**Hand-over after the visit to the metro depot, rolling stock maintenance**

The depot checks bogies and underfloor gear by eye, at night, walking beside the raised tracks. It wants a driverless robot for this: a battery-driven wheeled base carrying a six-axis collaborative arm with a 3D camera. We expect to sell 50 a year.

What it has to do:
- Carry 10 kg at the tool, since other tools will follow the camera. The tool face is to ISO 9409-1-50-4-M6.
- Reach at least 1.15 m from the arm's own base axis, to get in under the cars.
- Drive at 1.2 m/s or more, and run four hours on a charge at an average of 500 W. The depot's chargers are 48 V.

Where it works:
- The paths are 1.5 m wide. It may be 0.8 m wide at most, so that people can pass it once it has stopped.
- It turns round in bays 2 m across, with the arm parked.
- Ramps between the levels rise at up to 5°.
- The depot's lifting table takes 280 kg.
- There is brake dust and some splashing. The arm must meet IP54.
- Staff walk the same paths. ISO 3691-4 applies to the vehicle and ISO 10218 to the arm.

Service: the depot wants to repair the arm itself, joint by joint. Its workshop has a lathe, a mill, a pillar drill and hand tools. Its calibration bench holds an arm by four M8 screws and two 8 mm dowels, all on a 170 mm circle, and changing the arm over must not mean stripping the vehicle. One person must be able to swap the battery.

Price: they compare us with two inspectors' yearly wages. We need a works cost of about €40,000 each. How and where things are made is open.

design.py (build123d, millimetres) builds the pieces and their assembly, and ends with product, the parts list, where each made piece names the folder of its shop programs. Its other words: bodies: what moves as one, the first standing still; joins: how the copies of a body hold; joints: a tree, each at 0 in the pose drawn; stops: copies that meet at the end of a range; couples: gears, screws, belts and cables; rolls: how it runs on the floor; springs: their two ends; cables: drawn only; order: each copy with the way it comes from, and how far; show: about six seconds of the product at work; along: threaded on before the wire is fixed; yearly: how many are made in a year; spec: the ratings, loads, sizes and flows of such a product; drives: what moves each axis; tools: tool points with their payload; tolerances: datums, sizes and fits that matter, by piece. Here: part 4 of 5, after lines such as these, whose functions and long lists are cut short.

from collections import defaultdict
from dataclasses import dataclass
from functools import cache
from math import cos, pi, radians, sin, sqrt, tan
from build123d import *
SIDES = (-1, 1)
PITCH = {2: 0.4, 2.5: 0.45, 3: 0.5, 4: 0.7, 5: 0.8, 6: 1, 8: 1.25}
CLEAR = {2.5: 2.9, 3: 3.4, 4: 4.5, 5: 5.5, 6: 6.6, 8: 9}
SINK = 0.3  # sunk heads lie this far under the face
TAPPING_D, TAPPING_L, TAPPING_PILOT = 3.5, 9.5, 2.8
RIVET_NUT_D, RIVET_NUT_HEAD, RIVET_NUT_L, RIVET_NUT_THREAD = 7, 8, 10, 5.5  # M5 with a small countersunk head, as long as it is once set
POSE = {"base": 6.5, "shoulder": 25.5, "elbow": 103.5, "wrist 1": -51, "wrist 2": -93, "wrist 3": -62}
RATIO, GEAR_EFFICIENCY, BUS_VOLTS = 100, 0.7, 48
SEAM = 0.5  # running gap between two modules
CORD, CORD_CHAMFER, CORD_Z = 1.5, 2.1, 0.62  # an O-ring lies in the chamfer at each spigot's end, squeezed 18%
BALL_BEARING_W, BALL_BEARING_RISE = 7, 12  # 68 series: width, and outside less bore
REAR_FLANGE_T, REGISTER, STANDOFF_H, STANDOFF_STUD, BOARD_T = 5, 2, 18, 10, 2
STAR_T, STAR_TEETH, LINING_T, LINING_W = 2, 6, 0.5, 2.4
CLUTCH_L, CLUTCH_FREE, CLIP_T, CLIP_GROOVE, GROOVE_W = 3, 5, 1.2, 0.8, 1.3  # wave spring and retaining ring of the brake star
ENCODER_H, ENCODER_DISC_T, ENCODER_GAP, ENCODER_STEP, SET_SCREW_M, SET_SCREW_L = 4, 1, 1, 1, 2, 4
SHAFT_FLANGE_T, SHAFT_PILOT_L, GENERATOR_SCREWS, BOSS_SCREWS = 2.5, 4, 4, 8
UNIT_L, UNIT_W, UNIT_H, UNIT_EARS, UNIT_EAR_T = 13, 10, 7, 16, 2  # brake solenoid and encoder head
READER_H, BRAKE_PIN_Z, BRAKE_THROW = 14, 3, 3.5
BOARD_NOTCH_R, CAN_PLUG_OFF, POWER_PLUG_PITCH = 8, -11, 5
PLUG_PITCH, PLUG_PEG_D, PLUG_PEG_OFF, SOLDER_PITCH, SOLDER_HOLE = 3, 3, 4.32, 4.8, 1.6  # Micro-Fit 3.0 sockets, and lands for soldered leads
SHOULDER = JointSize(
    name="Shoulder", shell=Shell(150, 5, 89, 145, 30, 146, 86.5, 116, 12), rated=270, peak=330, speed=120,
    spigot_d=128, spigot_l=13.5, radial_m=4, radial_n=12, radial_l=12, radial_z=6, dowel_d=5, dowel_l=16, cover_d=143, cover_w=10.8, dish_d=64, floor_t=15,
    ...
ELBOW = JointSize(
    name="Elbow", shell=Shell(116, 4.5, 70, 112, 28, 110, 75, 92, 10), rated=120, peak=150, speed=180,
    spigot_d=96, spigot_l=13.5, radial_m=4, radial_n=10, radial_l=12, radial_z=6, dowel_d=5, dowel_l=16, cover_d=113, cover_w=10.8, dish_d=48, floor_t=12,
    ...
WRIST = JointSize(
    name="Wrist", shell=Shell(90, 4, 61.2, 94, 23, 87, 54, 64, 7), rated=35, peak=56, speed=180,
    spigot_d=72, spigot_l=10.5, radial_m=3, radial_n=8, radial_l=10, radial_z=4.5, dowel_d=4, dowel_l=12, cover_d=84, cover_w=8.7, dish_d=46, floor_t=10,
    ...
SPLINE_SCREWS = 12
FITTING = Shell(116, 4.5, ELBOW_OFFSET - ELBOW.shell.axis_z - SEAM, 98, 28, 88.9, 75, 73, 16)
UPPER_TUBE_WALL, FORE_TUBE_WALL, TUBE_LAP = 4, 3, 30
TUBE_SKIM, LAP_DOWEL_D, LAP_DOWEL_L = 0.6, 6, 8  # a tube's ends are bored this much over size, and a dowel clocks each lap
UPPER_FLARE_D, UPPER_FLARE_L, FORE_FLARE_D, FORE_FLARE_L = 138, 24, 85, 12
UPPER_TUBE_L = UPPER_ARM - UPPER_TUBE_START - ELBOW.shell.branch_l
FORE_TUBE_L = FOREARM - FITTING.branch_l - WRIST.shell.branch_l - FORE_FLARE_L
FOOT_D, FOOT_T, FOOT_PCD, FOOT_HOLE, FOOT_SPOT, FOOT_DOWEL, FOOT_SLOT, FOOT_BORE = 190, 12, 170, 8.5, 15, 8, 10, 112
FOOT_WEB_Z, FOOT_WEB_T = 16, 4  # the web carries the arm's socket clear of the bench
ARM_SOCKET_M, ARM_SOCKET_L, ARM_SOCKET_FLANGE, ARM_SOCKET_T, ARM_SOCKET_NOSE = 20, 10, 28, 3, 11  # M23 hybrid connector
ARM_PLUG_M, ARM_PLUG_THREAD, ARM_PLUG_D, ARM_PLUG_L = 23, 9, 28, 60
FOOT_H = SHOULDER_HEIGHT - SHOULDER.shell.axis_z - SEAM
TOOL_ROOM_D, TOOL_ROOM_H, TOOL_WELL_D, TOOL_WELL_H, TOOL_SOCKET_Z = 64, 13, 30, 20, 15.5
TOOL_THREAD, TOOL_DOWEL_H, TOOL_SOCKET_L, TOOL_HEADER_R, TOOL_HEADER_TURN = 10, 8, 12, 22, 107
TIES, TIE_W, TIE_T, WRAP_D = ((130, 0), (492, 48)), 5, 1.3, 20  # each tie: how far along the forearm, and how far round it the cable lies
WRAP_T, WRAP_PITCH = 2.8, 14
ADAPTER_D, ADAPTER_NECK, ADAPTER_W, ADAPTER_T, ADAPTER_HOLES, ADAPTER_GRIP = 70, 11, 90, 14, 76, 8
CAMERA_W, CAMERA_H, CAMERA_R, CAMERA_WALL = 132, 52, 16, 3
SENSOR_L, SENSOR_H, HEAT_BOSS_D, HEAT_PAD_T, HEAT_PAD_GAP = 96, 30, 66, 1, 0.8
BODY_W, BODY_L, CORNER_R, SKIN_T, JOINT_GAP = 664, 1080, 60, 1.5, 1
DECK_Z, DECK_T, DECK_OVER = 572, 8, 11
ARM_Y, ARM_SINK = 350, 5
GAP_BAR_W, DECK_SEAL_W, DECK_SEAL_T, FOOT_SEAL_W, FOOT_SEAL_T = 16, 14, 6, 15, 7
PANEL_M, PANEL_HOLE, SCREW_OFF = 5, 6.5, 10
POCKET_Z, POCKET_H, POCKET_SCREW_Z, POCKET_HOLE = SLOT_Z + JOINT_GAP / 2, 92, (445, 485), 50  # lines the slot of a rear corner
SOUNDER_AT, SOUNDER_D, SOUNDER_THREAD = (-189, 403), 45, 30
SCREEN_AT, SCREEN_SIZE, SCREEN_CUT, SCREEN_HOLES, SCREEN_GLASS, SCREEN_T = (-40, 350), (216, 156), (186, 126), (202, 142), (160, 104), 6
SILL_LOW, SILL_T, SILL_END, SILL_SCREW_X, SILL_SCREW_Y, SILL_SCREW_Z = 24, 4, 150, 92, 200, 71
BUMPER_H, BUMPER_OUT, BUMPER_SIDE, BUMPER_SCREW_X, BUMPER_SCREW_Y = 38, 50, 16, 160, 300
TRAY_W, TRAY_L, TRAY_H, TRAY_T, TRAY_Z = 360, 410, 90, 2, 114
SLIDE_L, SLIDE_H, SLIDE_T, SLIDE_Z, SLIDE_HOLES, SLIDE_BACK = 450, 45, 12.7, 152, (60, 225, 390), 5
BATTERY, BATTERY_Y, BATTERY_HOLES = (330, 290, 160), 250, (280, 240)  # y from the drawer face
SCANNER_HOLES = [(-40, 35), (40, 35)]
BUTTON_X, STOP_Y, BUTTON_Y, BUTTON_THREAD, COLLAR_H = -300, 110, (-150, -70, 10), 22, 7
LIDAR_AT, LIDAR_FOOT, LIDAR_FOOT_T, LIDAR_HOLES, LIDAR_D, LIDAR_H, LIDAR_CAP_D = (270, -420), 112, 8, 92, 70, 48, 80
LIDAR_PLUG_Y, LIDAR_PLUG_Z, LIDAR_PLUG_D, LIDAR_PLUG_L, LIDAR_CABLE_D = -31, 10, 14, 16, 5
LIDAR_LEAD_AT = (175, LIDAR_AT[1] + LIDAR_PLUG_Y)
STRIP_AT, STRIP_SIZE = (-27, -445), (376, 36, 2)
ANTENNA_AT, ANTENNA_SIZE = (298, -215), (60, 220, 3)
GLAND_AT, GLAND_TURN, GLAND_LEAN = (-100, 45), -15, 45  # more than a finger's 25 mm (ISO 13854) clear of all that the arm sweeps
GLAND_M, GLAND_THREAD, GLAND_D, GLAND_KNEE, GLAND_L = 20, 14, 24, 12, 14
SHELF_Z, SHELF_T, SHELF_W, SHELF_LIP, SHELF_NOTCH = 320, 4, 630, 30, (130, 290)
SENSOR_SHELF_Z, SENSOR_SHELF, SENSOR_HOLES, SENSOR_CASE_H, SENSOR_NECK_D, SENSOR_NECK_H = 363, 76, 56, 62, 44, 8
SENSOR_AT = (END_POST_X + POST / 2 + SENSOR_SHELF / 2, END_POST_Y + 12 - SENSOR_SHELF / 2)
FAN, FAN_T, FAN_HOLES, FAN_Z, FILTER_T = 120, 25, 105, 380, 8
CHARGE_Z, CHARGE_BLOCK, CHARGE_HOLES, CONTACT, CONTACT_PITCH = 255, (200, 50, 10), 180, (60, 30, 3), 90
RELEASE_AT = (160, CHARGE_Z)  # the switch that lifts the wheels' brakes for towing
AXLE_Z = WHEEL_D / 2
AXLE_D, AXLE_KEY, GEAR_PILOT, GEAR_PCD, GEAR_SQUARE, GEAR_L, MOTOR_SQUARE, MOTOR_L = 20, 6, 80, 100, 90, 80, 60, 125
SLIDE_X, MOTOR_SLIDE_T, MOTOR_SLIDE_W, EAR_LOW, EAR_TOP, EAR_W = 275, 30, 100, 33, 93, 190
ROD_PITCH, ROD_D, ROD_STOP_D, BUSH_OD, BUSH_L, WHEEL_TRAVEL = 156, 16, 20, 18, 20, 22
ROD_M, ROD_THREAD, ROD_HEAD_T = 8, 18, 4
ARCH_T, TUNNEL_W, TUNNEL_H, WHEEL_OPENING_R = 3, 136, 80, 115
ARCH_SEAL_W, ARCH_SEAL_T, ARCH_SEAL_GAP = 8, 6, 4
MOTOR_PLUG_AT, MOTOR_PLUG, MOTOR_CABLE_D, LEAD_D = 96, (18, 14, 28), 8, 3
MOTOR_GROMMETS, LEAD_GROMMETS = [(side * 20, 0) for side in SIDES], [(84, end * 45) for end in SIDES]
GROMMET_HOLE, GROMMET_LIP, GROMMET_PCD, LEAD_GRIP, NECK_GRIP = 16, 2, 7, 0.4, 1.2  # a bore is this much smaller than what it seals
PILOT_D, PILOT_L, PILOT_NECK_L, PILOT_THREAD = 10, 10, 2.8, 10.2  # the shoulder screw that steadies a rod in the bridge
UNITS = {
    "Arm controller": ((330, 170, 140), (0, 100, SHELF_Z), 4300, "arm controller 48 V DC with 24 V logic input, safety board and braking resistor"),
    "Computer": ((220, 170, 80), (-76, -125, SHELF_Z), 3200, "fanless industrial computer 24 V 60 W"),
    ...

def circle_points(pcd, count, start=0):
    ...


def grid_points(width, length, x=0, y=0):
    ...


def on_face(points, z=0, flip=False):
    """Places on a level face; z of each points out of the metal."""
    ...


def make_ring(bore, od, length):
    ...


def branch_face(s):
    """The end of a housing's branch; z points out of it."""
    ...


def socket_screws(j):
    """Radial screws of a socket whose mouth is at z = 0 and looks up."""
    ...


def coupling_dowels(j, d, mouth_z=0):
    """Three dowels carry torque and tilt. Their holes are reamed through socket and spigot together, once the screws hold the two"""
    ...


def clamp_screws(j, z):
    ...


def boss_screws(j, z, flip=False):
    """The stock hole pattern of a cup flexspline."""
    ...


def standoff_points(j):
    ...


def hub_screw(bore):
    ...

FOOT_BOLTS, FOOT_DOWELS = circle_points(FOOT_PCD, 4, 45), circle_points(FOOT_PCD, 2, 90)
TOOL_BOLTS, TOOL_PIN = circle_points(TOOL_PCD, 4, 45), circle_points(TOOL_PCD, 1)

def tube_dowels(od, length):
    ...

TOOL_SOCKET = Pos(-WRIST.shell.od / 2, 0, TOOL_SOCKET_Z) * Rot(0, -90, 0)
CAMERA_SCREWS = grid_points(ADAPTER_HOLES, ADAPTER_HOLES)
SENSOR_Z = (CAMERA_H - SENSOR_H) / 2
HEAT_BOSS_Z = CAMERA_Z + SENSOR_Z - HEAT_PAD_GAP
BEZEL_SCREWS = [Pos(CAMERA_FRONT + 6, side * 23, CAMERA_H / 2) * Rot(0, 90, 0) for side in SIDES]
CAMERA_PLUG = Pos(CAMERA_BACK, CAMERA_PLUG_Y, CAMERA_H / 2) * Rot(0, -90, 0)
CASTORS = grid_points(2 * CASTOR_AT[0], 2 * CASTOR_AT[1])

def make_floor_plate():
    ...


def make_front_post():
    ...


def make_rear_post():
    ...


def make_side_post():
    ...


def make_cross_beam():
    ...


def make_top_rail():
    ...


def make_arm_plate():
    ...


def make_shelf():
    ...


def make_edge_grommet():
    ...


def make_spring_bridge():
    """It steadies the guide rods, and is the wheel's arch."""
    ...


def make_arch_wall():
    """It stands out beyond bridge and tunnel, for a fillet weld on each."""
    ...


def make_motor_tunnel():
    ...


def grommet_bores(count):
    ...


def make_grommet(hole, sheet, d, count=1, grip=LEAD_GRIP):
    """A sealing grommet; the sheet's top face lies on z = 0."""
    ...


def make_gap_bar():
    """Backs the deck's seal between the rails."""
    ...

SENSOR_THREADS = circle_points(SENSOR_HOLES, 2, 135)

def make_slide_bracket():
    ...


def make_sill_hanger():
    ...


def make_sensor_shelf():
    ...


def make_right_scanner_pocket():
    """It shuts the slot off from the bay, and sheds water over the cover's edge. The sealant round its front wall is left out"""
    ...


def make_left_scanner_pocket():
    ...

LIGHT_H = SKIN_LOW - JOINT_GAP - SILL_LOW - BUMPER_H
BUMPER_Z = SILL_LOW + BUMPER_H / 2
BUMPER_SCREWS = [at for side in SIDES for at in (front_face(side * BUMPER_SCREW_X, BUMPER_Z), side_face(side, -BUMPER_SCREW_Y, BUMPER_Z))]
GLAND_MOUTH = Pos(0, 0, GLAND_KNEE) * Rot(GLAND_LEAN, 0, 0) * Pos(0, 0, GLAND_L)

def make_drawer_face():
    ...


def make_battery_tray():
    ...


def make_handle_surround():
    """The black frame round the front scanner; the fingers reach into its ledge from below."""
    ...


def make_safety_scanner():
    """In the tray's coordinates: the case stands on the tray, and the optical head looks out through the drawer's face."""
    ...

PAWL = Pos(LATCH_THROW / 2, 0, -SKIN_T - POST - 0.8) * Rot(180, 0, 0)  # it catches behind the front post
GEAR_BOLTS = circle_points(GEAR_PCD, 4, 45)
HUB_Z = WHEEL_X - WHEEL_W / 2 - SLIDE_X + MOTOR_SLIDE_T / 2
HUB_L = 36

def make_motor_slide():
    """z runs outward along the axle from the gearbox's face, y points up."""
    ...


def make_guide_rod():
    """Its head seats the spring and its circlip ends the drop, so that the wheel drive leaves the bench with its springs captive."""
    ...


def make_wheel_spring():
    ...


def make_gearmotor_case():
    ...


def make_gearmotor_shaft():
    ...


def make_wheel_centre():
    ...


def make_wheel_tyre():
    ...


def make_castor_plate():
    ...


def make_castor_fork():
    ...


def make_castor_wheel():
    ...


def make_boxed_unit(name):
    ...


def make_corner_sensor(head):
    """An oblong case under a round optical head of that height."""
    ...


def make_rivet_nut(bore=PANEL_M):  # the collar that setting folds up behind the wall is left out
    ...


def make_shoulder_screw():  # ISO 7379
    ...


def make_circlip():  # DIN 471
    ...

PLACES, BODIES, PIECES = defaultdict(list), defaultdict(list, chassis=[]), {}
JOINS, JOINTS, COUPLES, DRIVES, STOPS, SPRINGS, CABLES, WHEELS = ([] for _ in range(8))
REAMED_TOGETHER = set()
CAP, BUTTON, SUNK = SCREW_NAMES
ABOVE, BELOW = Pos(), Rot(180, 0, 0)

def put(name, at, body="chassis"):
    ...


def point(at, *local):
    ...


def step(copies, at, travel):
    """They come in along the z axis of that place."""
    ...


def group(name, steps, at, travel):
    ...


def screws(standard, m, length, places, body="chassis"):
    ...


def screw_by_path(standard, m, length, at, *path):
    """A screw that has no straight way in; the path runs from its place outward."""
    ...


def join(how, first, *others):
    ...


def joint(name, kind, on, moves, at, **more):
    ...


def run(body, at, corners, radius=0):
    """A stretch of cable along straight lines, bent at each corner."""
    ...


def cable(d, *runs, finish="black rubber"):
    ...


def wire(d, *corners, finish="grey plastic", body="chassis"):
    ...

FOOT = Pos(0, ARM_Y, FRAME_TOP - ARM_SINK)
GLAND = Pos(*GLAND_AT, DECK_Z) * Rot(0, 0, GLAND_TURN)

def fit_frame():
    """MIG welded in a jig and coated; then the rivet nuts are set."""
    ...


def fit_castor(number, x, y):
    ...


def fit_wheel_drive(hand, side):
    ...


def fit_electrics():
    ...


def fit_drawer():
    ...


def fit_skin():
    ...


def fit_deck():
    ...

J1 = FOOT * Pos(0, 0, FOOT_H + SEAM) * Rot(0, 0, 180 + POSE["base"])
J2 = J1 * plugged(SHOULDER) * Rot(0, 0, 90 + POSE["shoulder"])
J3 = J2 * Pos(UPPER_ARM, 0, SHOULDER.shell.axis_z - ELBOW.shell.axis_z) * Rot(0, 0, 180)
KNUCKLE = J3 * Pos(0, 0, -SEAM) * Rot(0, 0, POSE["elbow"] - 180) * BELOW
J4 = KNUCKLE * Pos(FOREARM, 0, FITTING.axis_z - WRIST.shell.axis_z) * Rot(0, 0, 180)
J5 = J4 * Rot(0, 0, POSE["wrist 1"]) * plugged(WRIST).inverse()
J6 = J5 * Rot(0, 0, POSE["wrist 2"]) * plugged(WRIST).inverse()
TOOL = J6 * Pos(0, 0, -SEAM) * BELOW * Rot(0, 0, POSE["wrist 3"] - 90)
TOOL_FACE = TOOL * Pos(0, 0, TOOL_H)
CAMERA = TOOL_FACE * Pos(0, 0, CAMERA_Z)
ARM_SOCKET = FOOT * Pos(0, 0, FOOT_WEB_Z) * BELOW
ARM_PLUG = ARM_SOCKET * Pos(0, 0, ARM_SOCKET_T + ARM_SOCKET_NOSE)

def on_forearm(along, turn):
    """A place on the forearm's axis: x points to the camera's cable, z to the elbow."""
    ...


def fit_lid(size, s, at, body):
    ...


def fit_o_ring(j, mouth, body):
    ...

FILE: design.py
def fit_module(name, j, at, out, case, output):
    """One joint on the bench. Its housing stands at `at` on the body `case`, its output flange at `out` on the body `output`."""
    rotor, front = f"{name} rotor", at * BELOW

    def part(piece, body, z=0):
        return put(f"{j.name} {piece}", (out if body == output else at) * Pos(0, 0, z), body)

    def ring_of(pcd, count, z, frame=at, flip=True):
        return [frame * place for place in on_face(circle_points(pcd, count), z, flip)]

    def encoder_ring(which, bore, place, body):
        """It stands on a shoulder; its set screw faces the low side of the rim."""
        screw = place * hub_screw(bore)
        return [step(put(f"{j.name} {which} encoder ring", place, body), at, 40), step(put("Set screw M2x4 with threadlocker", screw, body), screw, 8)]

    # Motor cartridge; stator, rotor and outer bearing rings are bonded with retaining compound
    carrier, stator, rear = part("stator carrier", case), part("stator", case, j.stack_z), part("rear flange", case)
    shaft, magnets = part("rotor shaft", rotor), part("rotor", rotor, j.stack_z - 2)
    bearings = [[part(f"{end} bearing inner ring", rotor, z), part(f"{end} bearing outer ring", case, z)] for end, z in (("front", j.front_z), ("rear", j.back_z))]
    rotor_end = at * Pos(0, 0, j.shaft_end) * BELOW
    generator, inner_seal = part("wave generator", rotor, j.spline_z), put(f"{j.name} inner seal", rotor_end, rotor)
    star, spring = part("brake star", f"{name} clutch", j.star_z), part("clutch spring", rotor, j.clutch_z)
    plates = [part("pressure plate", rotor, z) for z in j.pressure_z]
    linings = [part("brake lining", f"{name} clutch", j.star_z + z) for z in (-LINING_T, STAR_T)]
    clip = part("retaining ring", rotor, j.clip_z)
    join("snap", clip, shaft)  # a spiral ring is wound into its groove turn by turn
    join("glue", stator, carrier)
    join("glue", shaft, magnets)
    join("glue", star, *linings)
    join("press", inner_seal, shaft)
    for (inner, outer), seat in zip(bearings, (carrier, rear)):
        join("press", inner, shaft)
        join("glue", outer, seat)
    brake, reader = at * Pos(0, j.unit_r, j.deck_z), at * Rot(0, 0, 180) * Pos(0, j.unit_r, j.deck_z)
    solenoid = [put("Brake solenoid", brake, case), put("Brake pin", brake, f"{name} brake")]
    ears = on_face(circle_points(UNIT_EARS, 2), UNIT_EAR_T)
    motor = [{"put": [carrier]}, step(bearings[0], at, 70), step(stator, at, 60),
             *group(rotor, [{"put": [shaft]}, step(magnets, at, 60), step(inner_seal, at, 10)], at, 80), step(bearings[1], at, 25), step(rear, at, 25),
             step([put("Standoff", at * place, case) for place in on_face(standoff_points(j), j.deck_z)], at, 15),
             step(generator, front, 20), *screws(CAP, 3, j.generator_l, ring_of(j.generator_pcd, GENERATOR_SCREWS, j.spline_z), rotor),
             step(spring, at, 20), step(plates[0], at, 20),
             *group(f"{name} star", [{"put": [star]}, step(linings[0], front, 10), step(linings[1], at, 10)], at, 20),
             step(plates[1], at, 20), step(clip, at, 20), step(solenoid, at, 20),
             *encoder_ring("motor", j.motor_ring_bore, at * Pos(0, 0, j.code_z), rotor), step(put("Encoder head", reader, case), reader * Rot(-90, 0, 0), 35),
             *screws(CAP, 2.5, 8, [unit * ear for unit in (brake, reader) for ear in ears], case)]

    # Output group
    flange, ring, seal = part("output flange", output), part("bearing ring", case), part("output seal", case, 0.5)
    flexspline, tube = part("flexspline", output, j.cup_z), part("output shaft", output)
    join("press", seal, ring)
    gear = [{"put": [ring]}, step(seal, front, 15), step(flange, front, 30),
            step([part("crossed roller bearing inner ring", output, j.ring_t), part("crossed roller bearing outer ring", case, j.ring_t)], at, 25),
            step(part("clamp disc", output, j.disc_z), at, 10), *screws(SUNK, j.clamp_m, j.clamp_l, [out * place for place in clamp_screws(j, j.cup_z - SINK)], output),
            step(flexspline, at, 10), step(tube, at, 60),
            *({**each, "travel": 130} for each in screws(CAP, j.boss_m, j.boss_l, [out * place for place in boss_screws(j, j.cup_z + j.boss_t + SHAFT_FLANGE_T)], output))]

    steps = [{"put": [part("housing", case)]}, *group(f"{name} motor", motor, at, j.shell.od), step(part("circular spline", case, j.spline_z), front, 70),
             *({**each, "travel": 85} for each in screws(CAP, j.gear_m, j.spline_l, ring_of(j.spline_pcd, SPLINE_SCREWS, j.spline_z), case)),
             *group(f"{name} output", gear, front, j.tube_end), *screws(CAP, j.ring_m, j.ring_l, ring_of(j.ring_pcd, j.ring_n, j.ring_m + 0.2), case),
             {"put": [part("band", case)], "in_place": "opened"}, *encoder_ring("output", j.output_ring_bore, at * Pos(0, 0, j.tube_end - ENCODER_H), output),
             step(part("drive board", case, j.board_z), at, 40),
             *screws(CAP, 3, 6, [at * place for place in on_face(standoff_points(j), j.board_z + BOARD_T)], case)]
    if j is not ELBOW:
        steps.append(fit_o_ring(j, at * branch_face(j.shell), case))

    case_moves = j is SHOULDER
    limit = 160 if j is ELBOW else 360  # folded further, the forearm meets the shoulder
    joint(name, "hinge", *((output, case) if case_moves else (case, output)), at * Pos(0, 0, j.ring_t), range=[-limit - POSE[name], limit - POSE[name]])
    joint(rotor, "hinge", case, rotor, at * Pos(0, 0, j.stack_z))
    joint(f"{name} clutch", "hinge", rotor, f"{name} clutch", at * Pos(0, 0, j.star_z), holds_by=[plates[0], linings[0]])
    joint(f"{name} brake", "slide", case, f"{name} brake", brake * Pos(0, 0, BRAKE_PIN_Z) * Rot(90, 0, 0), range=[0, BRAKE_THROW], holds_by=solenoid)
    COUPLES.append({"follows": rotor, "drive": name, "ratio": RATIO if case_moves else -RATIO, "between": [generator, flexspline], "unit": True})
    DRIVES.append({"joint": name, "by": [stator, magnets], "rated": j.rated, "peak": j.peak, "speed": j.speed, "brake": True})
    lay_leads(j, at, case)
    return steps


def lay_leads(j, at, body):
    """The phases loop to a plug under the board's edge, where the rim is low; the flat leads go round the edge to plugs on top"""
    coils, low, high, top = j.rear_z - REGISTER - 1, j.deck_z + 3.2, j.board_z - 2.5, j.board_z + BOARD_T + 8
    for lane in (-1, 0, 1):
        x, plug = lane * j.lead_d - j.lead_r, PLUG_PITCH * lane - j.motor_socket
        cable(j.lead_d, run(body, at, [(x, 0, coils), (x, 0, low), (plug + 1, -22, low), (plug, -22, high), (plug, -8, high)], 3.05 * j.lead_d), finish="red plastic")
    bend = circle_points(2 * j.lead_r, 1, 225)[0]
    cable(1, run(body, at, [(-j.lead_r, -2, coils), (-j.lead_r, -2, low), (*bend, low), (-UNIT_W / 2, 5 - j.unit_r, low)], 3.2), finish="blue plastic")  # thermistor
    for side, height in zip(SIDES, (READER_H, UNIT_H)):
        y, edge, z = side * j.unit_socket, side * (j.board_d / 2 + 2), j.deck_z + height - 2
        cable(1, run(body, at, [(0, y, z), (0, edge, z), (0, edge, top), (0, y, top), (0, y, top - 5)], 3.2), finish="blue plastic")


def fit_socket(j, mouth, socket, spigot, body, ring=None):
    """Radial screws in clearance holes hold the spigot home. Then the dowel holes are reamed, the dowels pressed in and a rubber ring stretched over all."""
    steps = screws(BUTTON, j.radial_m, j.radial_l, [mouth * at for at in socket_screws(j)], body)
    REAMED_TOGETHER.add(tuple(copy.rpartition("-")[0] for copy in (socket, spigot)))
    for hole in coupling_dowels(j, j.cover_d):
        at = mouth * hole * Pos(0, 0, -SINK - j.dowel_l)
        dowel = put(f"Pull dowel {j.dowel_d}x{j.dowel_l}", at, body)
        join("press", dowel, socket, spigot)
        steps.append(step(dowel, at, 70))
    return steps + [{"put": [put(ring or f"{j.name} cover ring", mouth * Pos(0, 0, -j.cover_w), body)], "in_place": "opened"}]


def fit_tube(link, j, at, s, other, casting, start, length):
    """A link's tube and flange, bonded to the casting at its other end. The dowels go in while the epoxy is wet, and set the two axes parallel."""
    mouth = at * branch_face(j.shell)
    tube, flange = put(f"{link.capitalize()} tube", mouth * Pos(0, 0, start), link), put(f"{link.capitalize()} flange", mouth, link)
    join("glue", tube, casting, flange)
    steps = [step(copy, other * branch_face(s), TUBE_LAP + 5) for copy in (tube, flange)]
    for hole, spigot in zip(tube_dowels(s.branch_d, length), (flange, casting)):
        place = mouth * Pos(0, 0, start) * hole * Pos(0, 0, -SINK - LAP_DOWEL_L)
        dowel = put(f"Dowel pin {LAP_DOWEL_D}x{LAP_DOWEL_L}", place, link)
        join("press", dowel, spigot)
        steps.append(step(dowel, place, LAP_DOWEL_L + 5))
    return steps


def fit_camera():
    dowel = put("Dowel pin 6x16", TOOL_FACE * Pos(*TOOL_PIN[0], -TOOL_DOWEL_H), "tool")  # m6 in H7, shut in between two blind holes
    adapter, pad = put("Camera adapter", TOOL_FACE, "tool"), put("Thermal pad", TOOL_FACE * Pos(0, 0, HEAT_BOSS_Z), "tool")
    join("glue", pad, adapter)
    forward, plug = CAMERA * Rot(0, 90, 0), CAMERA * CAMERA_PLUG
    bench = [{"put": [put("Camera case", CAMERA, "tool")]}, step(put("Camera plug", plug, "tool"), plug, 20),
             step(put("Camera plug nut", plug * Pos(0, 0, -CAMERA_WALL) * BELOW, "tool"), forward, 140), step(put("Stereo sensor", CAMERA, "tool"), forward, 110),
             step(put("Camera bezel", CAMERA, "tool"), forward, 20), *screws(CAP, 3, 12, [CAMERA * at for at in BEZEL_SCREWS], "tool")]
    return [step(dowel, TOOL, 15), step(adapter, TOOL, 15),
            *({**each, "travel": 40} for each in screws(CAP, 6, 16, [TOOL_FACE * at for at in on_face(TOOL_BOLTS, ADAPTER_GRIP)], "tool")),
            step(pad, TOOL, 15), *group("camera", bench, TOOL, 20),
            *screws(CAP, 4, 30, [TOOL_FACE * at for at in on_face(CAMERA_SCREWS, ADAPTER_NECK, flip=True)], "tool")]


def fit_arm():
    """The arm is built and wired on the bench, foot and all. The controller's lead is drawn up through the arm plate and plugged in under the foot;
    then the arm is lowered onto its dowels. No cover comes off to change it."""
    gap, socket, mouth = Pos(0, 0, SEAM), FOOT * Pos(0, 0, FOOT_H), J1 * branch_face(SHOULDER.shell)
    steps = fit_module("base", SHOULDER, J1, socket * gap, "shoulder", "chassis")
    steps += group("shoulder joint", fit_module("shoulder", SHOULDER, J2, mouth * gap, "upper arm", "shoulder"), mouth, 30)
    steps += fit_socket(SHOULDER, mouth, "Shoulder housing-1", "Shoulder output flange-2", "shoulder")

    bench = fit_module("elbow", ELBOW, J3, KNUCKLE * BELOW * gap, "upper arm", "forearm")
    bench += fit_tube("upper arm", SHOULDER, J2, ELBOW.shell, J3, "Elbow housing-1", UPPER_FLARE_L, UPPER_TUBE_L)
    mouth = J2 * branch_face(SHOULDER.shell)
    steps += group("upper arm", bench, mouth, 30) + fit_socket(SHOULDER, mouth, "Shoulder housing-2", "Upper arm flange-1", "upper arm", "Upper arm cover ring")

    bench = [{"put": [put("Elbow fitting", KNUCKLE, "forearm")]}, fit_o_ring(ELBOW, KNUCKLE * BELOW, "forearm"),
             *fit_tube("forearm", WRIST, J4, FITTING, KNUCKLE, "Elbow fitting-1", FORE_FLARE_L, FORE_TUBE_L)]
    steps += group("forearm", bench, KNUCKLE, 20) + fit_socket(ELBOW, KNUCKLE * BELOW, "Elbow fitting-1", "Elbow output flange-1", "forearm")

    mouths = [at * branch_face(WRIST.shell) for at in (J4, J5, J6)] + [TOOL * BELOW]
    links = ["forearm", "wrist 1", "wrist 2", "tool"]
    wrists = [fit_module(f"wrist {k + 1}", WRIST, at, mouths[k + 1] * gap, links[k], links[k + 1]) for k, at in enumerate((J4, J5, J6))]
    for k, bench in ((2, wrists[1]), (0, steps), (1, steps)):  # wrists 2 and 3 are joined on the bench, where the forearm is not in the way
        bench += group(f"wrist {k + 1} joint", wrists[k], mouths[k] * BELOW, 20)
        bench += fit_socket(WRIST, mouths[k], f"Wrist housing-{k + 1}", f"Wrist output flange-{k}" if k else "Forearm flange-1", links[k],
                            None if k else "Forearm cover ring")
    bench = [{"put": [put("Tool flange", TOOL, "tool")]}, fit_o_ring(WRIST, mouths[3], "tool"),
             step(put("Tool socket", TOOL * TOOL_SOCKET, "tool"), TOOL * TOOL_SOCKET, 20), *fit_camera()]
    steps += group("camera head", bench, TOOL, 20) + fit_socket(WRIST, mouths[3], "Tool flange-1", "Wrist output flange-3", "tool")

    bench = [{"put": [put("Foot", FOOT)]}, step(put("Arm socket", ARM_SOCKET), BELOW, 30),
             step(put("Gland nut", FOOT * Pos(0, 0, FOOT_WEB_Z + FOOT_WEB_T)), ABOVE, 25), fit_o_ring(SHOULDER, socket, "chassis")]
    steps += group("foot", bench, BELOW, 20) + fit_socket(SHOULDER, socket, "Foot-1", "Shoulder output flange-1", "chassis")

    for j, s, at, body in ((SHOULDER, None, J1, "shoulder"), (SHOULDER, None, J2, "upper arm"), (ELBOW, None, J3, "upper arm"), (ELBOW, FITTING, KNUCKLE, "forearm"),
                           *((WRIST, None, at, link) for at, link in zip((J4, J5, J6), links))):
        steps += fit_lid(j.name, s or j.shell, at, body)

    dowels = [put("Dowel pin 8x20", FOOT * at) for at in on_face(FOOT_DOWELS, -11)]
    join("press", "Arm plate-1", *dowels)
    ties = [put("Cable tie", on_forearm(*tie), "forearm") for tie in TIES]
    for tie in ties:
        join("tie", tie, "Forearm tube-1")
    steps.append(step(put("Arm plug", ARM_PLUG), BELOW, 20))
    # The two screws under the shoulder go in from the side, with 50 mm of room for a key; the base swings aside for the torque wrench
    free = screws(CAP, 8, 25, [FOOT * Pos(x, y, FOOT_T) for x, y in FOOT_BOLTS if x > 0])
    covered = [screw_by_path(CAP, 8, 25, FOOT * Pos(x, y, FOOT_T), [0, 0, 40], [0, 3 * y, 0], [600, 0, 0]) for x, y in FOOT_BOLTS if x < 0]
    return [step(dowels, ABOVE, 25), *group("arm", steps, ABOVE, 80), *free, *covered, {"put": ties, "in_place": "tied"}]


ORDER = fit_frame()
for number, place in enumerate(CASTORS, 1):
    ORDER += fit_castor(number, *place)
ORDER += fit_wheel_drive("left", -1) + fit_wheel_drive("right", 1) + fit_electrics() + fit_drawer() + fit_skin() + fit_deck() + fit_arm()


# ================================================================ Wiring
ARM_CORE_D, WRIST_CORE_D, CAN_PAIR_D, BUS_BEND = 2.6, 1.6, 2, 9  # PTFE cores of 2.5 and 0.75 mm2, and a twisted pair


def plug_lane(lane):
    """Where the CAN pair and the two power cores lie in their plugs."""
    return CAN_PLUG_OFF if lane < 0 else (lane - 0.5) * POWER_PLUG_PITCH


def through_shaft(j, at, body, lane):
    """From the output flange along the hollow shaft to the plugs on top of the board."""
    y, top = lane * j.tube_bore / 6, j.board_z + BOARD_T + 3.5
    return run(body, at, [(0, y, j.cup_z - j.floor_t), (0, y, top), (j.shaft_socket - 4, plug_lane(lane) if j is SHOULDER else y, top - 1)], BUS_BEND)


def through_branch(j, at, body, lane):
    """From the board past the motor into the branch. A wrist's lead is soldered under its board, and plugs into the joint before."""
    r, level = j.carrier_d / 2, j.shell.axis_z + 3 * lane
    x, y = j.branch_socket
    if j.board_notch:
        top, ring, drop_y = j.board_z + BOARD_T + 2.5, (j.board_d + j.shell.od) / 4 - j.shell.wall / 2, y + 3 * lane
        drop_x = sqrt(ring ** 2 - drop_y ** 2)
        start = [(x + 4, y + plug_lane(lane), top), (drop_x, drop_y, top), (drop_x, drop_y, level + 20)]
    else:
        start = [(x, SOLDER_PITCH * lane, j.board_z), (r + 4, 3 * lane, j.deck_z + 3)]
    return run(body, at, [*start, (r + 8, 3 * lane, level), (r + 22, 0, level)], BUS_BEND)


def backward(stretch):
    return [[body, spot, [-v for v in along]] for body, spot, along in stretch[::-1]]


def wound_round(stretch):
    """A spiral wrap round a stretch of cable, by quarter turns."""
    path = Wire([Edge.make_spline([a[1], b[1]], [a[2], b[2]]) for a, b in zip(stretch, stretch[1:])])
    count, radius, out, marks = int(4 * path.length / WRAP_PITCH), (WRAP_D - WRAP_T) / 2, Vector(1, 1, 1), []
    for k in range(count + 1):
        along = path % (k / count)
        out = along.cross(out).normalized()
        heading = (along.cross(out) * 2 * pi * radius + along * WRAP_PITCH).normalized()
        marks.append([stretch[0][0], [round(v, 2) for v in path @ (k / count) + out * radius], [round(v, 4) for v in heading]])
    return marks


# The controller's hybrid lead to the arm's plug; its loop lets the plug come 300 mm up out of the deck
wire(10, (100, 185, 430), (100, 470, 430), (100, 470, 320), (0, ARM_Y, 320), point(ARM_PLUG, 0, 0, ARM_PLUG_L), finish="orange plastic")

# The arm's bus: two 48 V cores and a CAN pair, loose so that they can twist, from the socket in the foot and from board to board
for lane in (-1, 0, 1):
    thick, thin = (CAN_PAIR_D, CAN_PAIR_D) if lane < 0 else (ARM_CORE_D, WRIST_CORE_D)
    cable(thick, run("chassis", ARM_SOCKET * Pos(0, 3 * lane, -ARM_SOCKET_L), [(0, 0, 0), (0, 0, -3)]), through_shaft(SHOULDER, J1, "shoulder", lane))
    cable(thick, through_branch(SHOULDER, J1, "shoulder", lane), through_shaft(SHOULDER, J2, "upper arm", lane))
    cable(thick, through_branch(SHOULDER, J2, "upper arm", lane), backward(through_branch(ELBOW, J3, "upper arm", lane)))
    cable(thin, backward(through_shaft(ELBOW, J3, "upper arm", lane)),
          run("forearm", KNUCKLE * Pos(0, 3 * lane, 0), [(0, 0, 20), (0, 0, FITTING.axis_z), (100, 0, FITTING.axis_z)], 30), backward(through_branch(WRIST, J4, "forearm", lane)))
    cable(thin, backward(through_shaft(WRIST, J4, "forearm", lane)), backward(through_branch(WRIST, J5, "wrist 1", lane)))
    cable(thin, backward(through_shaft(WRIST, J5, "wrist 1", lane)), backward(through_branch(WRIST, J6, "wrist 2", lane)))
TOOL_LEAD_Z = WRIST.board_z + BOARD_T + 4
cable(3, run("wrist 2", J6 * Rot(0, 0, TOOL_HEADER_TURN), [(TOOL_HEADER_R, 0, TOOL_LEAD_Z), (0, 0, TOOL_LEAD_Z + 5), (0, 0, WRIST.cup_z)], 10),
      run("tool", TOOL, [(0, 0, 0), (0, 0, TOOL_SOCKET_Z), (TOOL_SOCKET_L - WRIST.shell.od / 2, 0, TOOL_SOCKET_Z)], 12))

# The camera's cable runs outside the arm. The ranges listed are the arm's own; while the cable is tied on, the controller's safety limits keep
# the base within 80, wrist 2 within 45 and wrist 3 within 90 degrees of the pose drawn, wrist 1 between -135 and +45, the shoulder between -25 and +65
# The slack for those limits lies in a bow behind the wrist and in a loop that runs fore and aft over the deck
# Its spiral wrap, a flat band, is drawn as a round cord
WRAP_R = FITTING.branch_d / 2 + WRAP_D / 2 + 1
ON_CAMERA = run("tool", CAMERA * CAMERA_PLUG, [(-49, 10, 30), (-54, 22, 14)]) + run("tool", CAMERA * CAMERA_PLUG, [(-64, 48, 10), (-66, 55, 13)])[:1]
ON_FOREARM = [*run("forearm", Pos(), [(-178, 116, 1470), (-174, 122, 1468)])[1:],
              *run("forearm", Pos(), [(-150, 150, 1463), (-36, 245, 1460), (25, 415, 1400), point(on_forearm(*TIES[1]), WRAP_R, 0, 0)], 62)[:-1],
              *(mark for tie in (TIES[1], (370, 28), (250, 8), TIES[0]) for mark in run("forearm", on_forearm(*tie), [(WRAP_R, 0, -2), (WRAP_R, 0, TIE_W + 2)])),
              *run("forearm", Pos(), [(99, -122, 917), (99, -121, 902)])]
ON_DECK = run("chassis", Pos(), [(99, -117, 880), (102, -85, 780), (110, 130, 650), (0, -100, 585), (-48, -275, 600), (-168, -250, 605),
                                 point(GLAND * GLAND_MOUTH, 0, 0, 38), point(GLAND * GLAND_MOUTH)], 62)
cable(7, run("tool", CAMERA * CAMERA_PLUG, [(0, 0, 22), (0, 0, 46), (-46, 0, 46), (-50, 14, 20)], 22))
cable(WRAP_D - 2 * WRAP_T, ON_CAMERA, ON_FOREARM, ON_DECK)
for stretch in (ON_CAMERA, ON_FOREARM, ON_DECK):
    cable(WRAP_T, wound_round(stretch), finish="black plastic")

# Power
RED = "red plastic"
wire(12, (115, -112, 153), (115, -112, 215), (115, 140, 215), (115, 140, 163), finish=RED)  # battery to fuses
wire(12, (125, 175, 135), (125, 255, 135), finish=RED)  # fuses to contactors
wire(6, (70, 175, 122), (70, 235, 122), (-30, 235, 122), (-30, 260, 122), finish=RED)  # fuses to converter
wire(12, (135, 325, 135), (135, 375, 135), finish=RED)  # contactors to branch fuses
wire(10, (115, 400, 153), (115, 400, 215), (-60, 400, 215), (-60, 180, 215), (-60, 180, 158), finish=RED)  # 40 A to the wheel driver
wire(8, (155, 400, 153), (155, 400, 350), (155, 185, 350), finish=RED)  # 20 A to the arm controller
wire(8, (0, 540, CHARGE_Z), (0, 430, CHARGE_Z), (0, 430, 148), finish=RED)  # charging contacts to diode
wire(8, (25, 420, 148), (25, 420, 200), (25, 140, 200), (90, 140, 200), (90, 140, 163), finish=RED)  # diode to fuses
wire(6, (-120, 360, 130), (-120, 395, 130), finish=RED)  # converter to logic fuses
wire(5, (-120, 420, 153), (-120, 420, 270), (-120, -12, 270), (-120, -12, 350), (-120, -40, 350), finish=RED)  # 7.5 A to the computer
wire(5, (-105, 420, 153), (-105, 420, 260), (-105, -12, 260), (78, -12, 260), (78, -12, 350), (78, -70, 350), finish=RED)  # 4 A to the safety controller
wire(4, (-135, 420, 153), (-135, 420, 185), (-135, 180, 185), (-135, 180, 158), finish=RED)  # 3 A to the wheel driver's logic and brakes
wire(4, (-147, 420, 153), (-147, 420, 340), (-147, 185, 340), finish=RED)  # 3 A to the arm controller's logic
wire(3, (-93, 420, 153), (-93, 420, FAN_Z - 42), (-50, 470, FAN_Z - 42), (-50, 513.5, FAN_Z - 42), finish=RED)  # 1 A to the fan
wire(4, (BUTTON_X, BUTTON_Y[0], DECK_Z - 40), (BUTTON_X, BUTTON_Y[0], 450), (-270, -125, 450), (-270, -125, 295), (85, -112, 295), (85, -112, 153),
     finish=RED)  # power button to the battery's switch input
for hand, side, (x, y), source in zip(("left", "right"), SIDES, MOTOR_GROMMETS, (-113, -15)):  # motor, brake and encoder of each wheel
    tip, z = SLIDE_X - MOTOR_SLIDE_T / 2 - MOTOR_PLUG_AT - MOTOR_PLUG[2] / 2, AXLE_Z + (MOTOR_SQUARE + MOTOR_PLUG[1]) / 2
    cable(MOTOR_CABLE_D, run("chassis", Pos(), [(source, 110, 158), (source, 110, 230), (x, y, 230), (x, y, z), (side * 50, 15, z)], 28),
          run(f"{hand} suspension", Pos(), [(side * (tip - 5), 0, z), (side * tip, 0, z)]), finish="orange plastic")

# Stop circuit
YELLOW = "yellow plastic"
wire(4, (90, -70, 340), (90, -20, 340), (90, -20, 275), (90, 290, 275), (90, 290, 183), finish=YELLOW)  # contactor coils
wire(4, (100, -70, 380), (100, 15, 380), finish=YELLOW)  # arm controller
wire(6, (70, -70, 335), (70, -24, 335), (70, -24, 215), (-43, -24, 215), (-43, 120, 215), (-43, 120, 158), finish=YELLOW)  # wheel driver: safe stop, encoders
wire(4, (-RELEASE_AT[0], 500, CHARGE_Z), (-RELEASE_AT[0], 180, CHARGE_Z), (-RELEASE_AT[0], 180, 158), finish=YELLOW)  # brake release
wire(4, (-45, 474.5, 120), (-45, 455, 120), (-45, 455, 240), (115, 455, 240), (115, -15, 240), (115, -15, 345), (115, -70, 345), finish=YELLOW)  # rear safety scanner
for k, y in enumerate((STOP_Y, *BUTTON_Y[:0:-1])):  # stop, reset and start buttons
    wire(4, (90, -80 - 12 * k, 420), (90, -80 - 12 * k, 475), (-220, -80 - 12 * k, 475), (BUTTON_X, y, 475), (BUTTON_X, y, DECK_Z - 40), finish=YELLOW)
wire(4, (100, -112, 153), (100, -112, 280), (100, -22, 280), (100, -22, 360), (100, -70, 360), finish=YELLOW)  # front scanner, from the drawer's plug
wire(4, (55, -490, 130), (171, -490, 130), (171, -135, 130), (120, -135, 130), finish=YELLOW, body="drawer")
LEAD_WAYS = {end: [(x + u, y + end * v) for u, v in grommet_bores(3)] for end, (x, y) in zip(SIDES, LEAD_GROMMETS)}
for end in SIDES:  # bumpers
    wire(LEAD_D, (0, end * BODY_L / 2, BUMPER_Z), (0, end * 500, BUMPER_Z), (0, end * 470, 92), (LEAD_WAYS[end][0][0], end * 120, 92),
         (*LEAD_WAYS[end][0], 92), (*LEAD_WAYS[end][0], 240), (84, end * 5 - 8, 285), (84, end * 5 - 8, 390 + end * 5), (84, -70, 390 + end * 5), finish=YELLOW)
for side in SIDES:  # rear corner scanners
    wire(4, (side * (SENSOR_AT[0] - 16), SENSOR_AT[1] - 16, 405), (side * 220, SENSOR_AT[1] - 68, 405), (side * 220, -25, 405), (117 + 5 * side, -25, 405),
         (117 + 5 * side, -70, 405), finish=YELLOW)

# Data and lights
wire(5, (-40, -40, 370), (-40, 15, 370))  # arm controller
wire(4, (-80, -40, 340), (-80, 0, 340), (-80, 0, 230), (-80, 78, 200), (-80, 78, 135), (-80, 95, 135))  # wheel driver
wire(5, (-186, -80, 360), (30 - BODY_W / 2, -80, 360))  # screen
wire(5, (34, -160, 370), (63.25, -160, 370))  # safety controller
wire(5, (5, -210, 340), (5, -232, 340), (190, -232, 340), (190, -180, 340))  # radio
wire(3, (190, -150, 410), (190, -150, 450), (*ANTENNA_AT, 450), (*ANTENNA_AT, DECK_Z))  # antenna
wire(LIDAR_CABLE_D, (-10, -210, 380), (-10, LIDAR_LEAD_AT[1], 380), (*LIDAR_LEAD_AT, 380), (*LIDAR_LEAD_AT, DECK_Z + LIDAR_PLUG_Z),
     (LIDAR_AT[0] - LIDAR_FOOT / 2 - LIDAR_PLUG_L, LIDAR_LEAD_AT[1], DECK_Z + LIDAR_PLUG_Z), finish="black rubber")  # lidar
wire(3, (-40, -210, 385), (-40, -300, 385), (*STRIP_AT, 385), (*STRIP_AT, DECK_Z))  # status light
wire(3, (-175, -210, 385), (SOUNDER_AT[0], 25 - BODY_L / 2, SOUNDER_AT[1]))  # sounder
wire(7, (-186, -55, 380), (-240, -55, 380), (-240, GLAND_AT[1], 500), (*GLAND_AT, 500), (*GLAND_AT, DECK_Z - GLAND_THREAD))  # camera
for side in SIDES:
    x = -100 + 20 * side
    wire(4, (x, -210, 372), (x, -390, 372), (side * 186, -390, 372), (side * (SENSOR_AT[0] - 16), 16 - SENSOR_AT[1], 372))  # obstacle sensors
    for end in SIDES:  # corner lights
        x, z = 10 + 5 * side * end + 10 * end, SILL_LOW + BUMPER_H + LIGHT_H / 2
        wire(LEAD_D, (side * 215, end * BODY_L / 2, z), (side * 215, end * 520, z), (side * 160, end * 520, 88), (side * 160, end * 120, 88),
             (*LEAD_WAYS[end][side], 88), (*LEAD_WAYS[end][side], 240), (x, -12, 285), (x, -12, 345), (x, -40, 345))


# ================================================================ Materials and bought parts
def made(material, finish, *names, folder=None):
    for name in names:
        PIECES[name] = {"folder": folder or name.lower().replace(" ", "_"), "material": material, "finish": finish}


def bought(name, what, material, finish, grams, threads=(), **more):
    PIECES[name] = {"bought": what, "material": material, "finish": finish, "grams": grams, **more}
    if threads:
        PIECES[name]["threads"] = list(threads)


def threads_at(places, d, depth, pitch=None, male=False):
    return [{"male": male, "d": d, "pitch": pitch or PITCH[d], "from": point(at), "to": point(at, 0, 0, -depth)} for at in places]


GREY, BLUE, PAINT, BLACK = "#76777b paint", "#a9d6dc paint", "#ffb81c paint", "#15171a plastic"
ALUMINIUM, BRIGHT = "aluminium 6061-T6", "aluminium"
made("mild steel S235", "dark grey paint", "Floor plate", "Sill hanger", "Spring bridge", "Slide bracket", "Side post", "Front post", "Rear post", "Shelf",
     "Cross beam", "Sensor shelf", "Top rail", "Arm plate", "Gap bar", "Motor tunnel", "Arch wall")
made("steel DC01", PAINT, "Battery tray", "Drawer face", "Front left cover", "Front right cover", "Rear left cover", "Rear right cover", "Left panel",
     "Right panel", "Fender rim", "Fender face", "Front panel", "Rear panel", "Deck band", "Left scanner pocket", "Right scanner pocket")
made("mild steel S235", PAINT, "Band lug", "Sill")
made("aluminium 5052-H32", "#e6e7ec paint", "Deck", "Centre plate")
made(ALUMINIUM, BRIGHT, "Motor slide", "Foot", "Upper arm tube", "Upper arm flange", "Forearm tube", "Forearm flange", "Tool flange")
made(ALUMINIUM, "black paint", "Camera adapter")
made("steel C45", "chrome", "Guide rod")
made("spring steel", "blackened steel", "Wheel spring")
made("PA12", BLACK, "Handle surround", "Camera case", "Camera bezel")
made("PA12", "#e6e7ec plastic", "Cable box", "Corner light")
made("PC", "#08080a plastic", "Corner window")
made("rubber EPDM", "black rubber", "Upper arm cover ring", folder="shoulder_cover_ring")
made("rubber EPDM", "black rubber", "Forearm cover ring", folder="wrist_cover_ring")
made("aluminium A356", GREY, "Elbow fitting")
made("foam", "black rubber", "Foot seal", "Cable box seal")  # closed-cell EPDM

# Grams of stator, rotor, circular spline, flexspline, wave generator, and of the crossed roller, front and rear bearings
for j, grams in ((SHOULDER, (920, 367, 445, 178, 267, 700, 32, 29)), (ELBOW, (500, 190, 210, 84, 126, 300, 32, 25)), (WRIST, (139, 54, 130, 56, 84, 90, 25, 22))):
    size = j.name
    made("aluminium A356", GREY, f"{size} housing")
    made("PA12", BLUE, f"{size} lid")
    made("foam", "#c9cbcf rubber", f"{size} gasket")  # closed-cell EPDM
    made("rubber EPDM", "#c9cbcf rubber", f"{size} cover ring")
    made("rubber EPDM", "black rubber", f"{size} band")
    made(ALUMINIUM, BRIGHT, *(f"{size} {piece}" for piece in ("output flange", "bearing ring", "stator carrier", "rear flange")))
    made("alloy steel 42CrMo4", "steel", f"{size} rotor shaft", f"{size} output shaft", f"{size} clamp disc")
    made("steel C45", "blackened steel", f"{size} brake star")
    made("stainless spring steel 301", "stainless steel", f"{size} pressure plate")
    made("FR4", "green plastic", f"{size} drive board")
    motor = f"frameless torque motor {j.stator_d} x {j.stack_l}, bore {j.rotor_d}, {j.motor_nm} N m continuous, 48 V, with thermistor"
    reducer = f"strain wave reducer, high-torque cup component set {j.gear}, {RATIO} to 1, hollow wave generator"
    bought(f"{size} stator", motor, "electrical steel", "copper", grams[0])
    bought(f"{size} rotor", motor, "steel", "blackened steel", grams[1])
    for piece, mass in zip(("circular spline", "flexspline", "wave generator"), grams[2:]):
        bought(f"{size} {piece}", reducer, "alloy steel", "bright steel", mass)
    for piece, what, mass in (("crossed roller", f"crossed roller bearing {j.roller_d} x {j.roller_od} x {j.roller_w}", grams[5]),
                              ("front", f"thin section ball bearing {j.front_d} x {j.front_d + BALL_BEARING_RISE} x {BALL_BEARING_W}, sealed", grams[6]),
                              ("rear", f"thin section ball bearing {j.back_d} x {j.back_d + BALL_BEARING_RISE} x {BALL_BEARING_W}, sealed", grams[7])):
        for ring, share in (("inner", 0.43), ("outer", 0.57)):
            bought(f"{size} {piece} bearing {ring} ring", what, "bearing steel", "ground steel", round(mass * share))
    for piece, seal in (("output", j.output_seal), ("inner", j.inner_seal)):
        bought(f"{size} {piece} seal", "shaft seal {} x {} x {}".format(*seal), "rubber NBR", "black rubber", round(seal[1] * seal[2] / 48, 1))
    bought(f"{size} clutch spring", f"wave spring with flat ends for shaft {j.back_d}, free height {CLUTCH_FREE}, {j.clutch_n} N at {CLUTCH_L}", "spring steel", "steel", 3)
    bought(f"{size} brake lining", f"dry friction washer for shaft {j.back_d}, {LINING_T} thick, friction 0.35", "phenolic laminate", "brown plastic", 0.2)
    bought(f"Pull dowel {j.dowel_d}x{j.dowel_l}", f"hardened pull dowel DIN 7979 {j.dowel_d} x {j.dowel_l}, m6", "steel", "ground steel", round(j.dowel_d ** 2 * j.dowel_l / 180, 1))
    bought(f"{size} retaining ring", f"spiral retaining ring {j.back_d} x {CLIP_T}", "spring steel", "blackened steel", 3)
    PIECES[f"{size} O-ring"] = {"bought": f"ORING {j.spigot_d - 2 * CORD:g}x{CORD}"}
    for piece, kind, bore, finish in (("motor", "optical", j.motor_ring_bore, "chrome"), ("output", "18 bit absolute magnetic", j.output_ring_bore, "dark grey plastic")):
        bought(f"{size} {piece} encoder ring", f"{kind} encoder ring {j.code_d} on a hub, bore {bore}", "aluminium", finish, round(j.code_d / 7),
               threads_at([hub_screw(bore)], SET_SCREW_M, SET_SCREW_L))

SOLENOID = "pin brake solenoid 12 V 3 W, spring-applied"
GEARMOTOR = "servo gearmotor 48 V 400 W, planetary gearbox 20 to 1, 23 N m, with encoder and power-off brake, IP65"
WHEEL, CASTOR = "polyurethane drive wheel 200 x 50, bore 20 with keyway", "swivel castor for vehicles, wheel 75 x 25, 100 kg"

SLIDE, LATCH = f"telescopic drawer slide {SLIDE_L} long with end stops and M4 threads, 60 kg a pair", "flush slam latch 55 x 42, snap-in, spring-closed"
LIDAR, SCREEN = "navigation lidar 360 degrees, 24 V 10 W", "touch screen 7 inch, 24 V 8 W"
STOP, PUSH = "emergency stop for thick panels, 22 mm, mushroom 40, two NC contacts", "panel push button 22 mm, lit 24 V"
CHARGER = "charging collector 48 V 20 A, two poles"
bought("Standoff", f"hexagon standoff M3 x {STANDOFF_H}, male-female", "steel", "zinc steel", 3,
       threads_at([ABOVE], 3, STANDOFF_STUD, male=True) + threads_at([Pos(0, 0, STANDOFF_H)], 3, 8))
bought("Brake solenoid", SOLENOID, "steel", "zinc steel", 7)
bought("Brake pin", SOLENOID, "steel", "steel", 0.6)
bought("Encoder head", "dual encoder read head 3.3 V, optical fork and magnetic sensor", "PBT-GF30", BLACK, 3)
bought("Gearmotor case", GEARMOTOR, "aluminium", "black paint", 4300, threads_at(on_face(GEAR_BOLTS), 6, 14))
bought("Gearmotor shaft", GEARMOTOR, "steel", "steel", 400, threads_at([Pos(0, 0, HUB_Z + HUB_L - 0.5)], 6, 17.5))
bought("Drive wheel centre", WHEEL, "cast iron", "grey paint", 3200)
bought("Drive wheel tyre", WHEEL, "rubber", "black rubber", 520)
bought("Wheel washer", "shaft end washer 6.6 x 32 x 3", "steel", "zinc steel", 18)
bought("Guide bush", "wrapped bush 16 x 18 x 20, PTFE lined", "bronze", "bronze", 8)
for piece, material, finish, mass in (("plate", "steel", "zinc steel", 153), ("fork", "steel", "zinc steel", 194), ("wheel", "PA6", "grey plastic", 87)):
    bought(f"Castor {piece}", CASTOR, material, finish, mass)
for piece, mass, web in (("fixed", 540, 3), ("middle", 450, None), ("drawer", 350, SLIDE_T)):
    bought(f"Slide {piece} rail", SLIDE, "steel", "zinc steel", mass,
           threads_at([Pos(web, y, 0) * Rot(0, 90, 0) for y in SLIDE_HOLES], 4, 3) if web else ())
bought("Bumper", f"pressure-sensitive safety bumper {BUMPER_H} x {BUMPER_OUT} on a tapped carrier", "rubber EPDM", "black rubber", 1100,
       threads_at([at * BELOW for at in BUMPER_SCREWS], 4, 8))
bought("Stereo sensor", "stereo camera module with pattern projector, 24 V 12 W", "aluminium", "#0b0d14 plastic", 480,
       threads_at(on_face(CAMERA_SCREWS, SENSOR_Z, flip=True), 4, 8) + threads_at([at * Pos(0, 0, -6) for at in BEZEL_SCREWS], 3, 8))
bought("Grip cup", "recessed pull for a 20 x 54 cut-out, snap-in", "PA6", BLACK, 5)
bought("Latch body", LATCH, "zinc", "chrome", 70)
bought("Latch slider", LATCH, "zinc", "stainless steel", 60, threads_at([PAWL], 4, 8))
bought("Latch pawl", LATCH, "zinc", "zinc steel", 40)
bought("Battery", "lithium iron phosphate battery 48 V 50 Ah with 80 A fuse, protection board, thermistor and remote switch input", "steel", "blue paint", 24000,
       threads_at(on_face(grid_points(*BATTERY_HOLES), flip=True), 5, 10))
for name in ("Front scanner", "Rear safety scanner"):
    bought(name, "safety laser scanner 24 V 5 W with switched fields", "PC", BLACK, 1300, threads_at(on_face(SCANNER_HOLES, TRAY_T, flip=True), 5, 10))
bought("Rear scanner", "safety-related laser scanner 270 degrees, 24 V 4 W, with switched fields", "PC", BLACK, 250, threads_at(on_face(SENSOR_THREADS, flip=True), 4, 8))
bought("Obstacle sensor", "infrared time-of-flight obstacle sensor 24 V 2 W", "PC", BLACK, 180, threads_at(on_face(SENSOR_THREADS, flip=True), 4, 8))
for name, (_, _, mass, what) in UNITS.items():
    bought(name, what, "aluminium", YELLOW if name == "Safety controller" else BRIGHT if mass > 700 else "grey plastic", mass)
bought("Lidar foot", LIDAR, "aluminium", "black paint", 300)
bought("Lidar window", LIDAR, "PC", "#7d0a18 plastic", 300)
bought("Lidar cap", LIDAR, "PC", BLACK, 50)
bought("Screen bezel", SCREEN, "PC-ABS", BLACK, 600, threads_at(on_face(grid_points(*SCREEN_HOLES), flip=True), 3, SCREEN_T - 0.6))
bought("Screen glass", SCREEN, "glass", "#b9bcc2 plastic", 80)
for name, what, finish in (("Emergency stop body", STOP, "chrome"), ("Push button", PUSH, "#ffe9ad plastic"),
                           ("Brake release switch", "panel key switch 22 mm, 24 V 3 A", BLACK)):
    bought(name, what, "PA6", finish, 35, threads_at([ABOVE], BUTTON_THREAD, 18, 1.5, male=True))
bought("Emergency stop head", STOP, "PA6", "#d2281e plastic", 14)
bought("Sounder", "panel sounder M30, 24 V 1 W", "PA6", "#2a2724 plastic", 30, threads_at([ABOVE], SOUNDER_THREAD, 25, 1.5, male=True))
bought("Conduit gland", "45 degree conduit gland M20 with long thread and sealing washer, IP66", "PA6", BLACK, 25,
       threads_at([ABOVE], GLAND_M, GLAND_THREAD, 1.5, male=True))
bought("Camera plug", "circular connector M12, 8 pins, with plug", "PA6", BLACK, 20, threads_at([ABOVE], 12, 12, 1, male=True))
bought("Arm socket", "keyed M23 hybrid panel socket, 2 x 30 A and a shielded pair, IP67", "brass", "chrome", 45,
       threads_at([ABOVE], ARM_SOCKET_M, ARM_SOCKET_L, 1.5, male=True)
       + threads_at([Pos(0, 0, ARM_SOCKET_T + ARM_SOCKET_NOSE)], ARM_PLUG_M, ARM_SOCKET_NOSE, 1, male=True))
bought("Arm plug", "keyed M23 hybrid plug, 2 x 30 A and a shielded pair, with cable clamp", "brass", "chrome", 110,
       threads_at([ABOVE], ARM_PLUG_M, ARM_PLUG_THREAD, 1))
bought("Tool socket", "circular connector M8, 8 pins", "brass", "chrome", 6, threads_at([ABOVE], 8, TOOL_SOCKET_L, 1, male=True))
for name, d, pitch in (("Button nut", BUTTON_THREAD, 1.5), ("Sounder nut", SOUNDER_THREAD, 1.5), ("Gland nut", GLAND_M, 1.5), ("Camera plug nut", 12, 1)):
    bought(name, f"panel nut M{d}x{pitch}", "brass", "brass", d // 4, threads_at([Pos(0, 0, 4)], d, 4, pitch))
bought("Status light", "self-adhesive LED light bar 24 V 3 W", "PC", "#9aa0ab plastic", 40)
bought("Antenna", "self-adhesive flat antenna, 2.4 and 5 GHz", "ABS", BLACK, 45)
bought("LED strip", "self-adhesive LED strip 24 V 2 W", "silicone", "white plastic", 8)
bought("Charging block", CHARGER, "PA6-GF30", BLACK, 130, threads_at(on_face(circle_points(CHARGE_HOLES, 2), flip=True), 4, 8))
bought("Charging contact", CHARGER, "copper", "copper", 48)
bought("Fan", "fan 120 x 25, 24 V 3 W, with finger guard and threaded inserts", "PBT-GF30", BLACK, 160, threads_at(on_face(grid_points(FAN_HOLES, FAN_HOLES), FAN_T), 4, 10))
bought("Fan filter", "louvred fan filter 120 with mat", "ABS", BLACK, 45)
bought("Deck seal", f"self-adhesive closed-cell EPDM sponge strip {DECK_SEAL_W} x {DECK_SEAL_T}, joined to a frame", "foam", "black rubber", 30)
bought("Arch seal", f"self-adhesive closed-cell EPDM sponge strip {ARCH_SEAL_W} x {ARCH_SEAL_T}", "foam", "black rubber", 4)
for name, hole, sheet, bores, mass in (("Motor", GROMMET_HOLE, ARCH_T, MOTOR_CABLE_D, 2), ("Lead", GROMMET_HOLE, ARCH_T, f"3 x {LEAD_D}", 2),
                                       ("Lidar", GROMMET_HOLE, DECK_T, LIDAR_CABLE_D, 3), ("Scanner", POCKET_HOLE, SKIN_T, SENSOR_NECK_D, 5)):
    bought(f"{name} grommet", f"sealing grommet for a {hole} mm hole in {sheet} mm sheet, grips {bores} mm", "rubber EPDM", "black rubber", mass, flexible=True)
bought("Rod circlip", "shaft circlip DIN 471 16 x 1, groove 15.2 x 1.1", "spring steel", "blackened steel", 0.8)
bought("Shoulder screw", "shoulder screw 10 x 10, M8, ISO 7379, 12.9", "steel", "blackened steel", 20.4,
       threads_at([Pos(0, 0, -PILOT_NECK_L)], ROD_M, PILOT_THREAD, male=True))
bought("Rivet nut", "blind rivet nut M5, small countersunk head, sheet 0.5-3", "steel", "zinc steel", 1.5,
       threads_at([Pos(0, 0, RIVET_NUT_THREAD - RIVET_NUT_L)], PANEL_M, RIVET_NUT_THREAD))
bought("Edge grommet", f"grommet strip for {SHELF_T} mm sheet", "rubber EPDM", "black rubber", 14)
bought("Thermal pad", f"self-adhesive thermal gap pad {HEAT_PAD_T} thick, 3 W/mK", "silicone", "grey rubber", 6)
bought("Cable tie", "cable tie 4.8 x 370", "PA6", "white plastic", 2, flexible=True)
PIECES["Tapping screw"] = {"bought": f"TAPPING {TAPPING_D}x{TAPPING_L}"}
PIECES.update({f"Dowel pin {size}": {"bought": f"ISO2338 {size}"} for size in ("6x8", "6x16", "8x20")})
PIECES["Set screw M2x4 with threadlocker"] = {"bought": f"ISO4026 M{SET_SCREW_M}x{SET_SCREW_L}"}


def copies(name, piece):
    return [place * piece for place in PLACES[name]]


if __name__ == "__main__":
    assembly = Compound(children=[
        *copies("Floor plate", make_floor_plate()),  # Floor plate
        *copies("Sill hanger", make_sill_hanger()),  # Sill hanger
        *copies("Spring bridge", make_spring_bridge()),  # Spring bridge
        *copies("Arch wall", make_arch_wall()),  # Arch wall
        *copies("Motor tunnel", make_motor_tunnel()),  # Motor tunnel
        *copies("Slide bracket", make_slide_bracket()),  # Slide bracket
        *copies("Side post", make_side_post()),  # Side post
        *copies("Rivet nut", make_rivet_nut()),  # Rivet nut
        *copies("Shelf", make_shelf()),  # Shelf
        *copies("Cross beam", make_cross_beam()),  # Cross beam
        *copies("Front post", make_front_post()),  # Front post
        *copies("Rear post", make_rear_post()),  # Rear post
        *copies("Sensor shelf", make_sensor_shelf()),  # Sensor shelf
        *copies("Top rail", make_top_rail()),  # Top rail
        *copies("Arm plate", make_arm_plate()),  # Arm plate
        *copies("Gap bar", make_gap_bar()),  # Gap bar
        *copies("Edge grommet", make_edge_grommet()),  # Edge grommet
        *copies("Motor grommet", make_grommet(GROMMET_HOLE, ARCH_T, MOTOR_CABLE_D)),  # Motor grommet
        *copies("Lead grommet", make_grommet(GROMMET_HOLE, ARCH_T, LEAD_D, 3)),  # Lead grommet
        *copies("Castor plate", make_castor_plate()),  # Castor plate
        *copies("Castor fork", make_castor_fork()),  # Castor fork
        *copies("Castor wheel", make_castor_wheel()),  # Castor wheel
        *copies("Motor slide", make_motor_slide()),  # Motor slide
        *copies("Guide bush", make_ring(ROD_D, BUSH_OD, BUSH_L)),  # Guide bush
        *copies("Wheel spring", make_wheel_spring()),  # Wheel spring
        *copies("Guide rod", make_guide_rod()),  # Guide rod
        *copies("Rod circlip", make_circlip()),  # Rod circlip
        *copies("Shoulder screw", make_shoulder_screw()),  # Shoulder screw
        *copies("Gearmotor case", make_gearmotor_case()),  # Gearmotor case
        *copies("Gearmotor shaft", make_gearmotor_shaft()),  # Gearmotor shaft
        *copies("Drive wheel tyre", make_wheel_tyre()),  # Drive wheel tyre
        *copies("Drive wheel centre", make_wheel_centre()),  # Drive wheel centre
        *copies("Wheel washer", make_ring(CLEAR[6], 32, 3)),  # Wheel washer
        *copies("Arm controller", make_boxed_unit("Arm controller")),  # Arm controller
        *copies("Battery plug", make_boxed_unit("Battery plug")),  # Battery plug
        *copies("Computer", make_boxed_unit("Computer")),  # Computer
        *copies("Safety controller", make_boxed_unit("Safety controller")),  # Safety controller
        *copies("Radio", make_boxed_unit("Radio")),  # Radio
        *copies("Fuse block", make_boxed_unit("Fuse block")),  # Fuse block
        *copies("Wheel driver", make_boxed_unit("Wheel driver")),  # Wheel driver
        *copies("Contactor pair", make_boxed_unit("Contactor pair")),  # Contactor pair
        *copies("Converter", make_boxed_unit("Converter")),  # Converter
        *copies("Charge diode", make_boxed_unit("Charge diode")),  # Charge diode
        *copies("Branch fuses", make_boxed_unit("Branch fuses")),  # Branch fuses
        *copies("Logic fuses", make_boxed_unit("Logic fuses")),  # Logic fuses
        *copies("Obstacle sensor", make_corner_sensor(20)),  # Obstacle sensor
        *copies("Rear scanner", make_corner_sensor(40)),  # Rear scanner
        *copies("Left scanner pocket", make_left_scanner_pocket()),  # Left scanner pocket
        *copies("Right scanner pocket", make_right_scanner_pocket()),  # Right scanner pocket
        *copies("Scanner grommet", make_grommet(POCKET_HOLE, SKIN_T, SENSOR_NECK_D, grip=NECK_GRIP)),  # Scanner grommet
        *copies("Rear safety scanner", make_safety_scanner()),  # Rear safety scanner
        *copies("Battery tray", make_battery_tray()),  # Battery tray
        *copies("Drawer face", make_drawer_face()),  # Drawer face
        *copies("Handle surround", make_handle_surround()),  # Handle surround
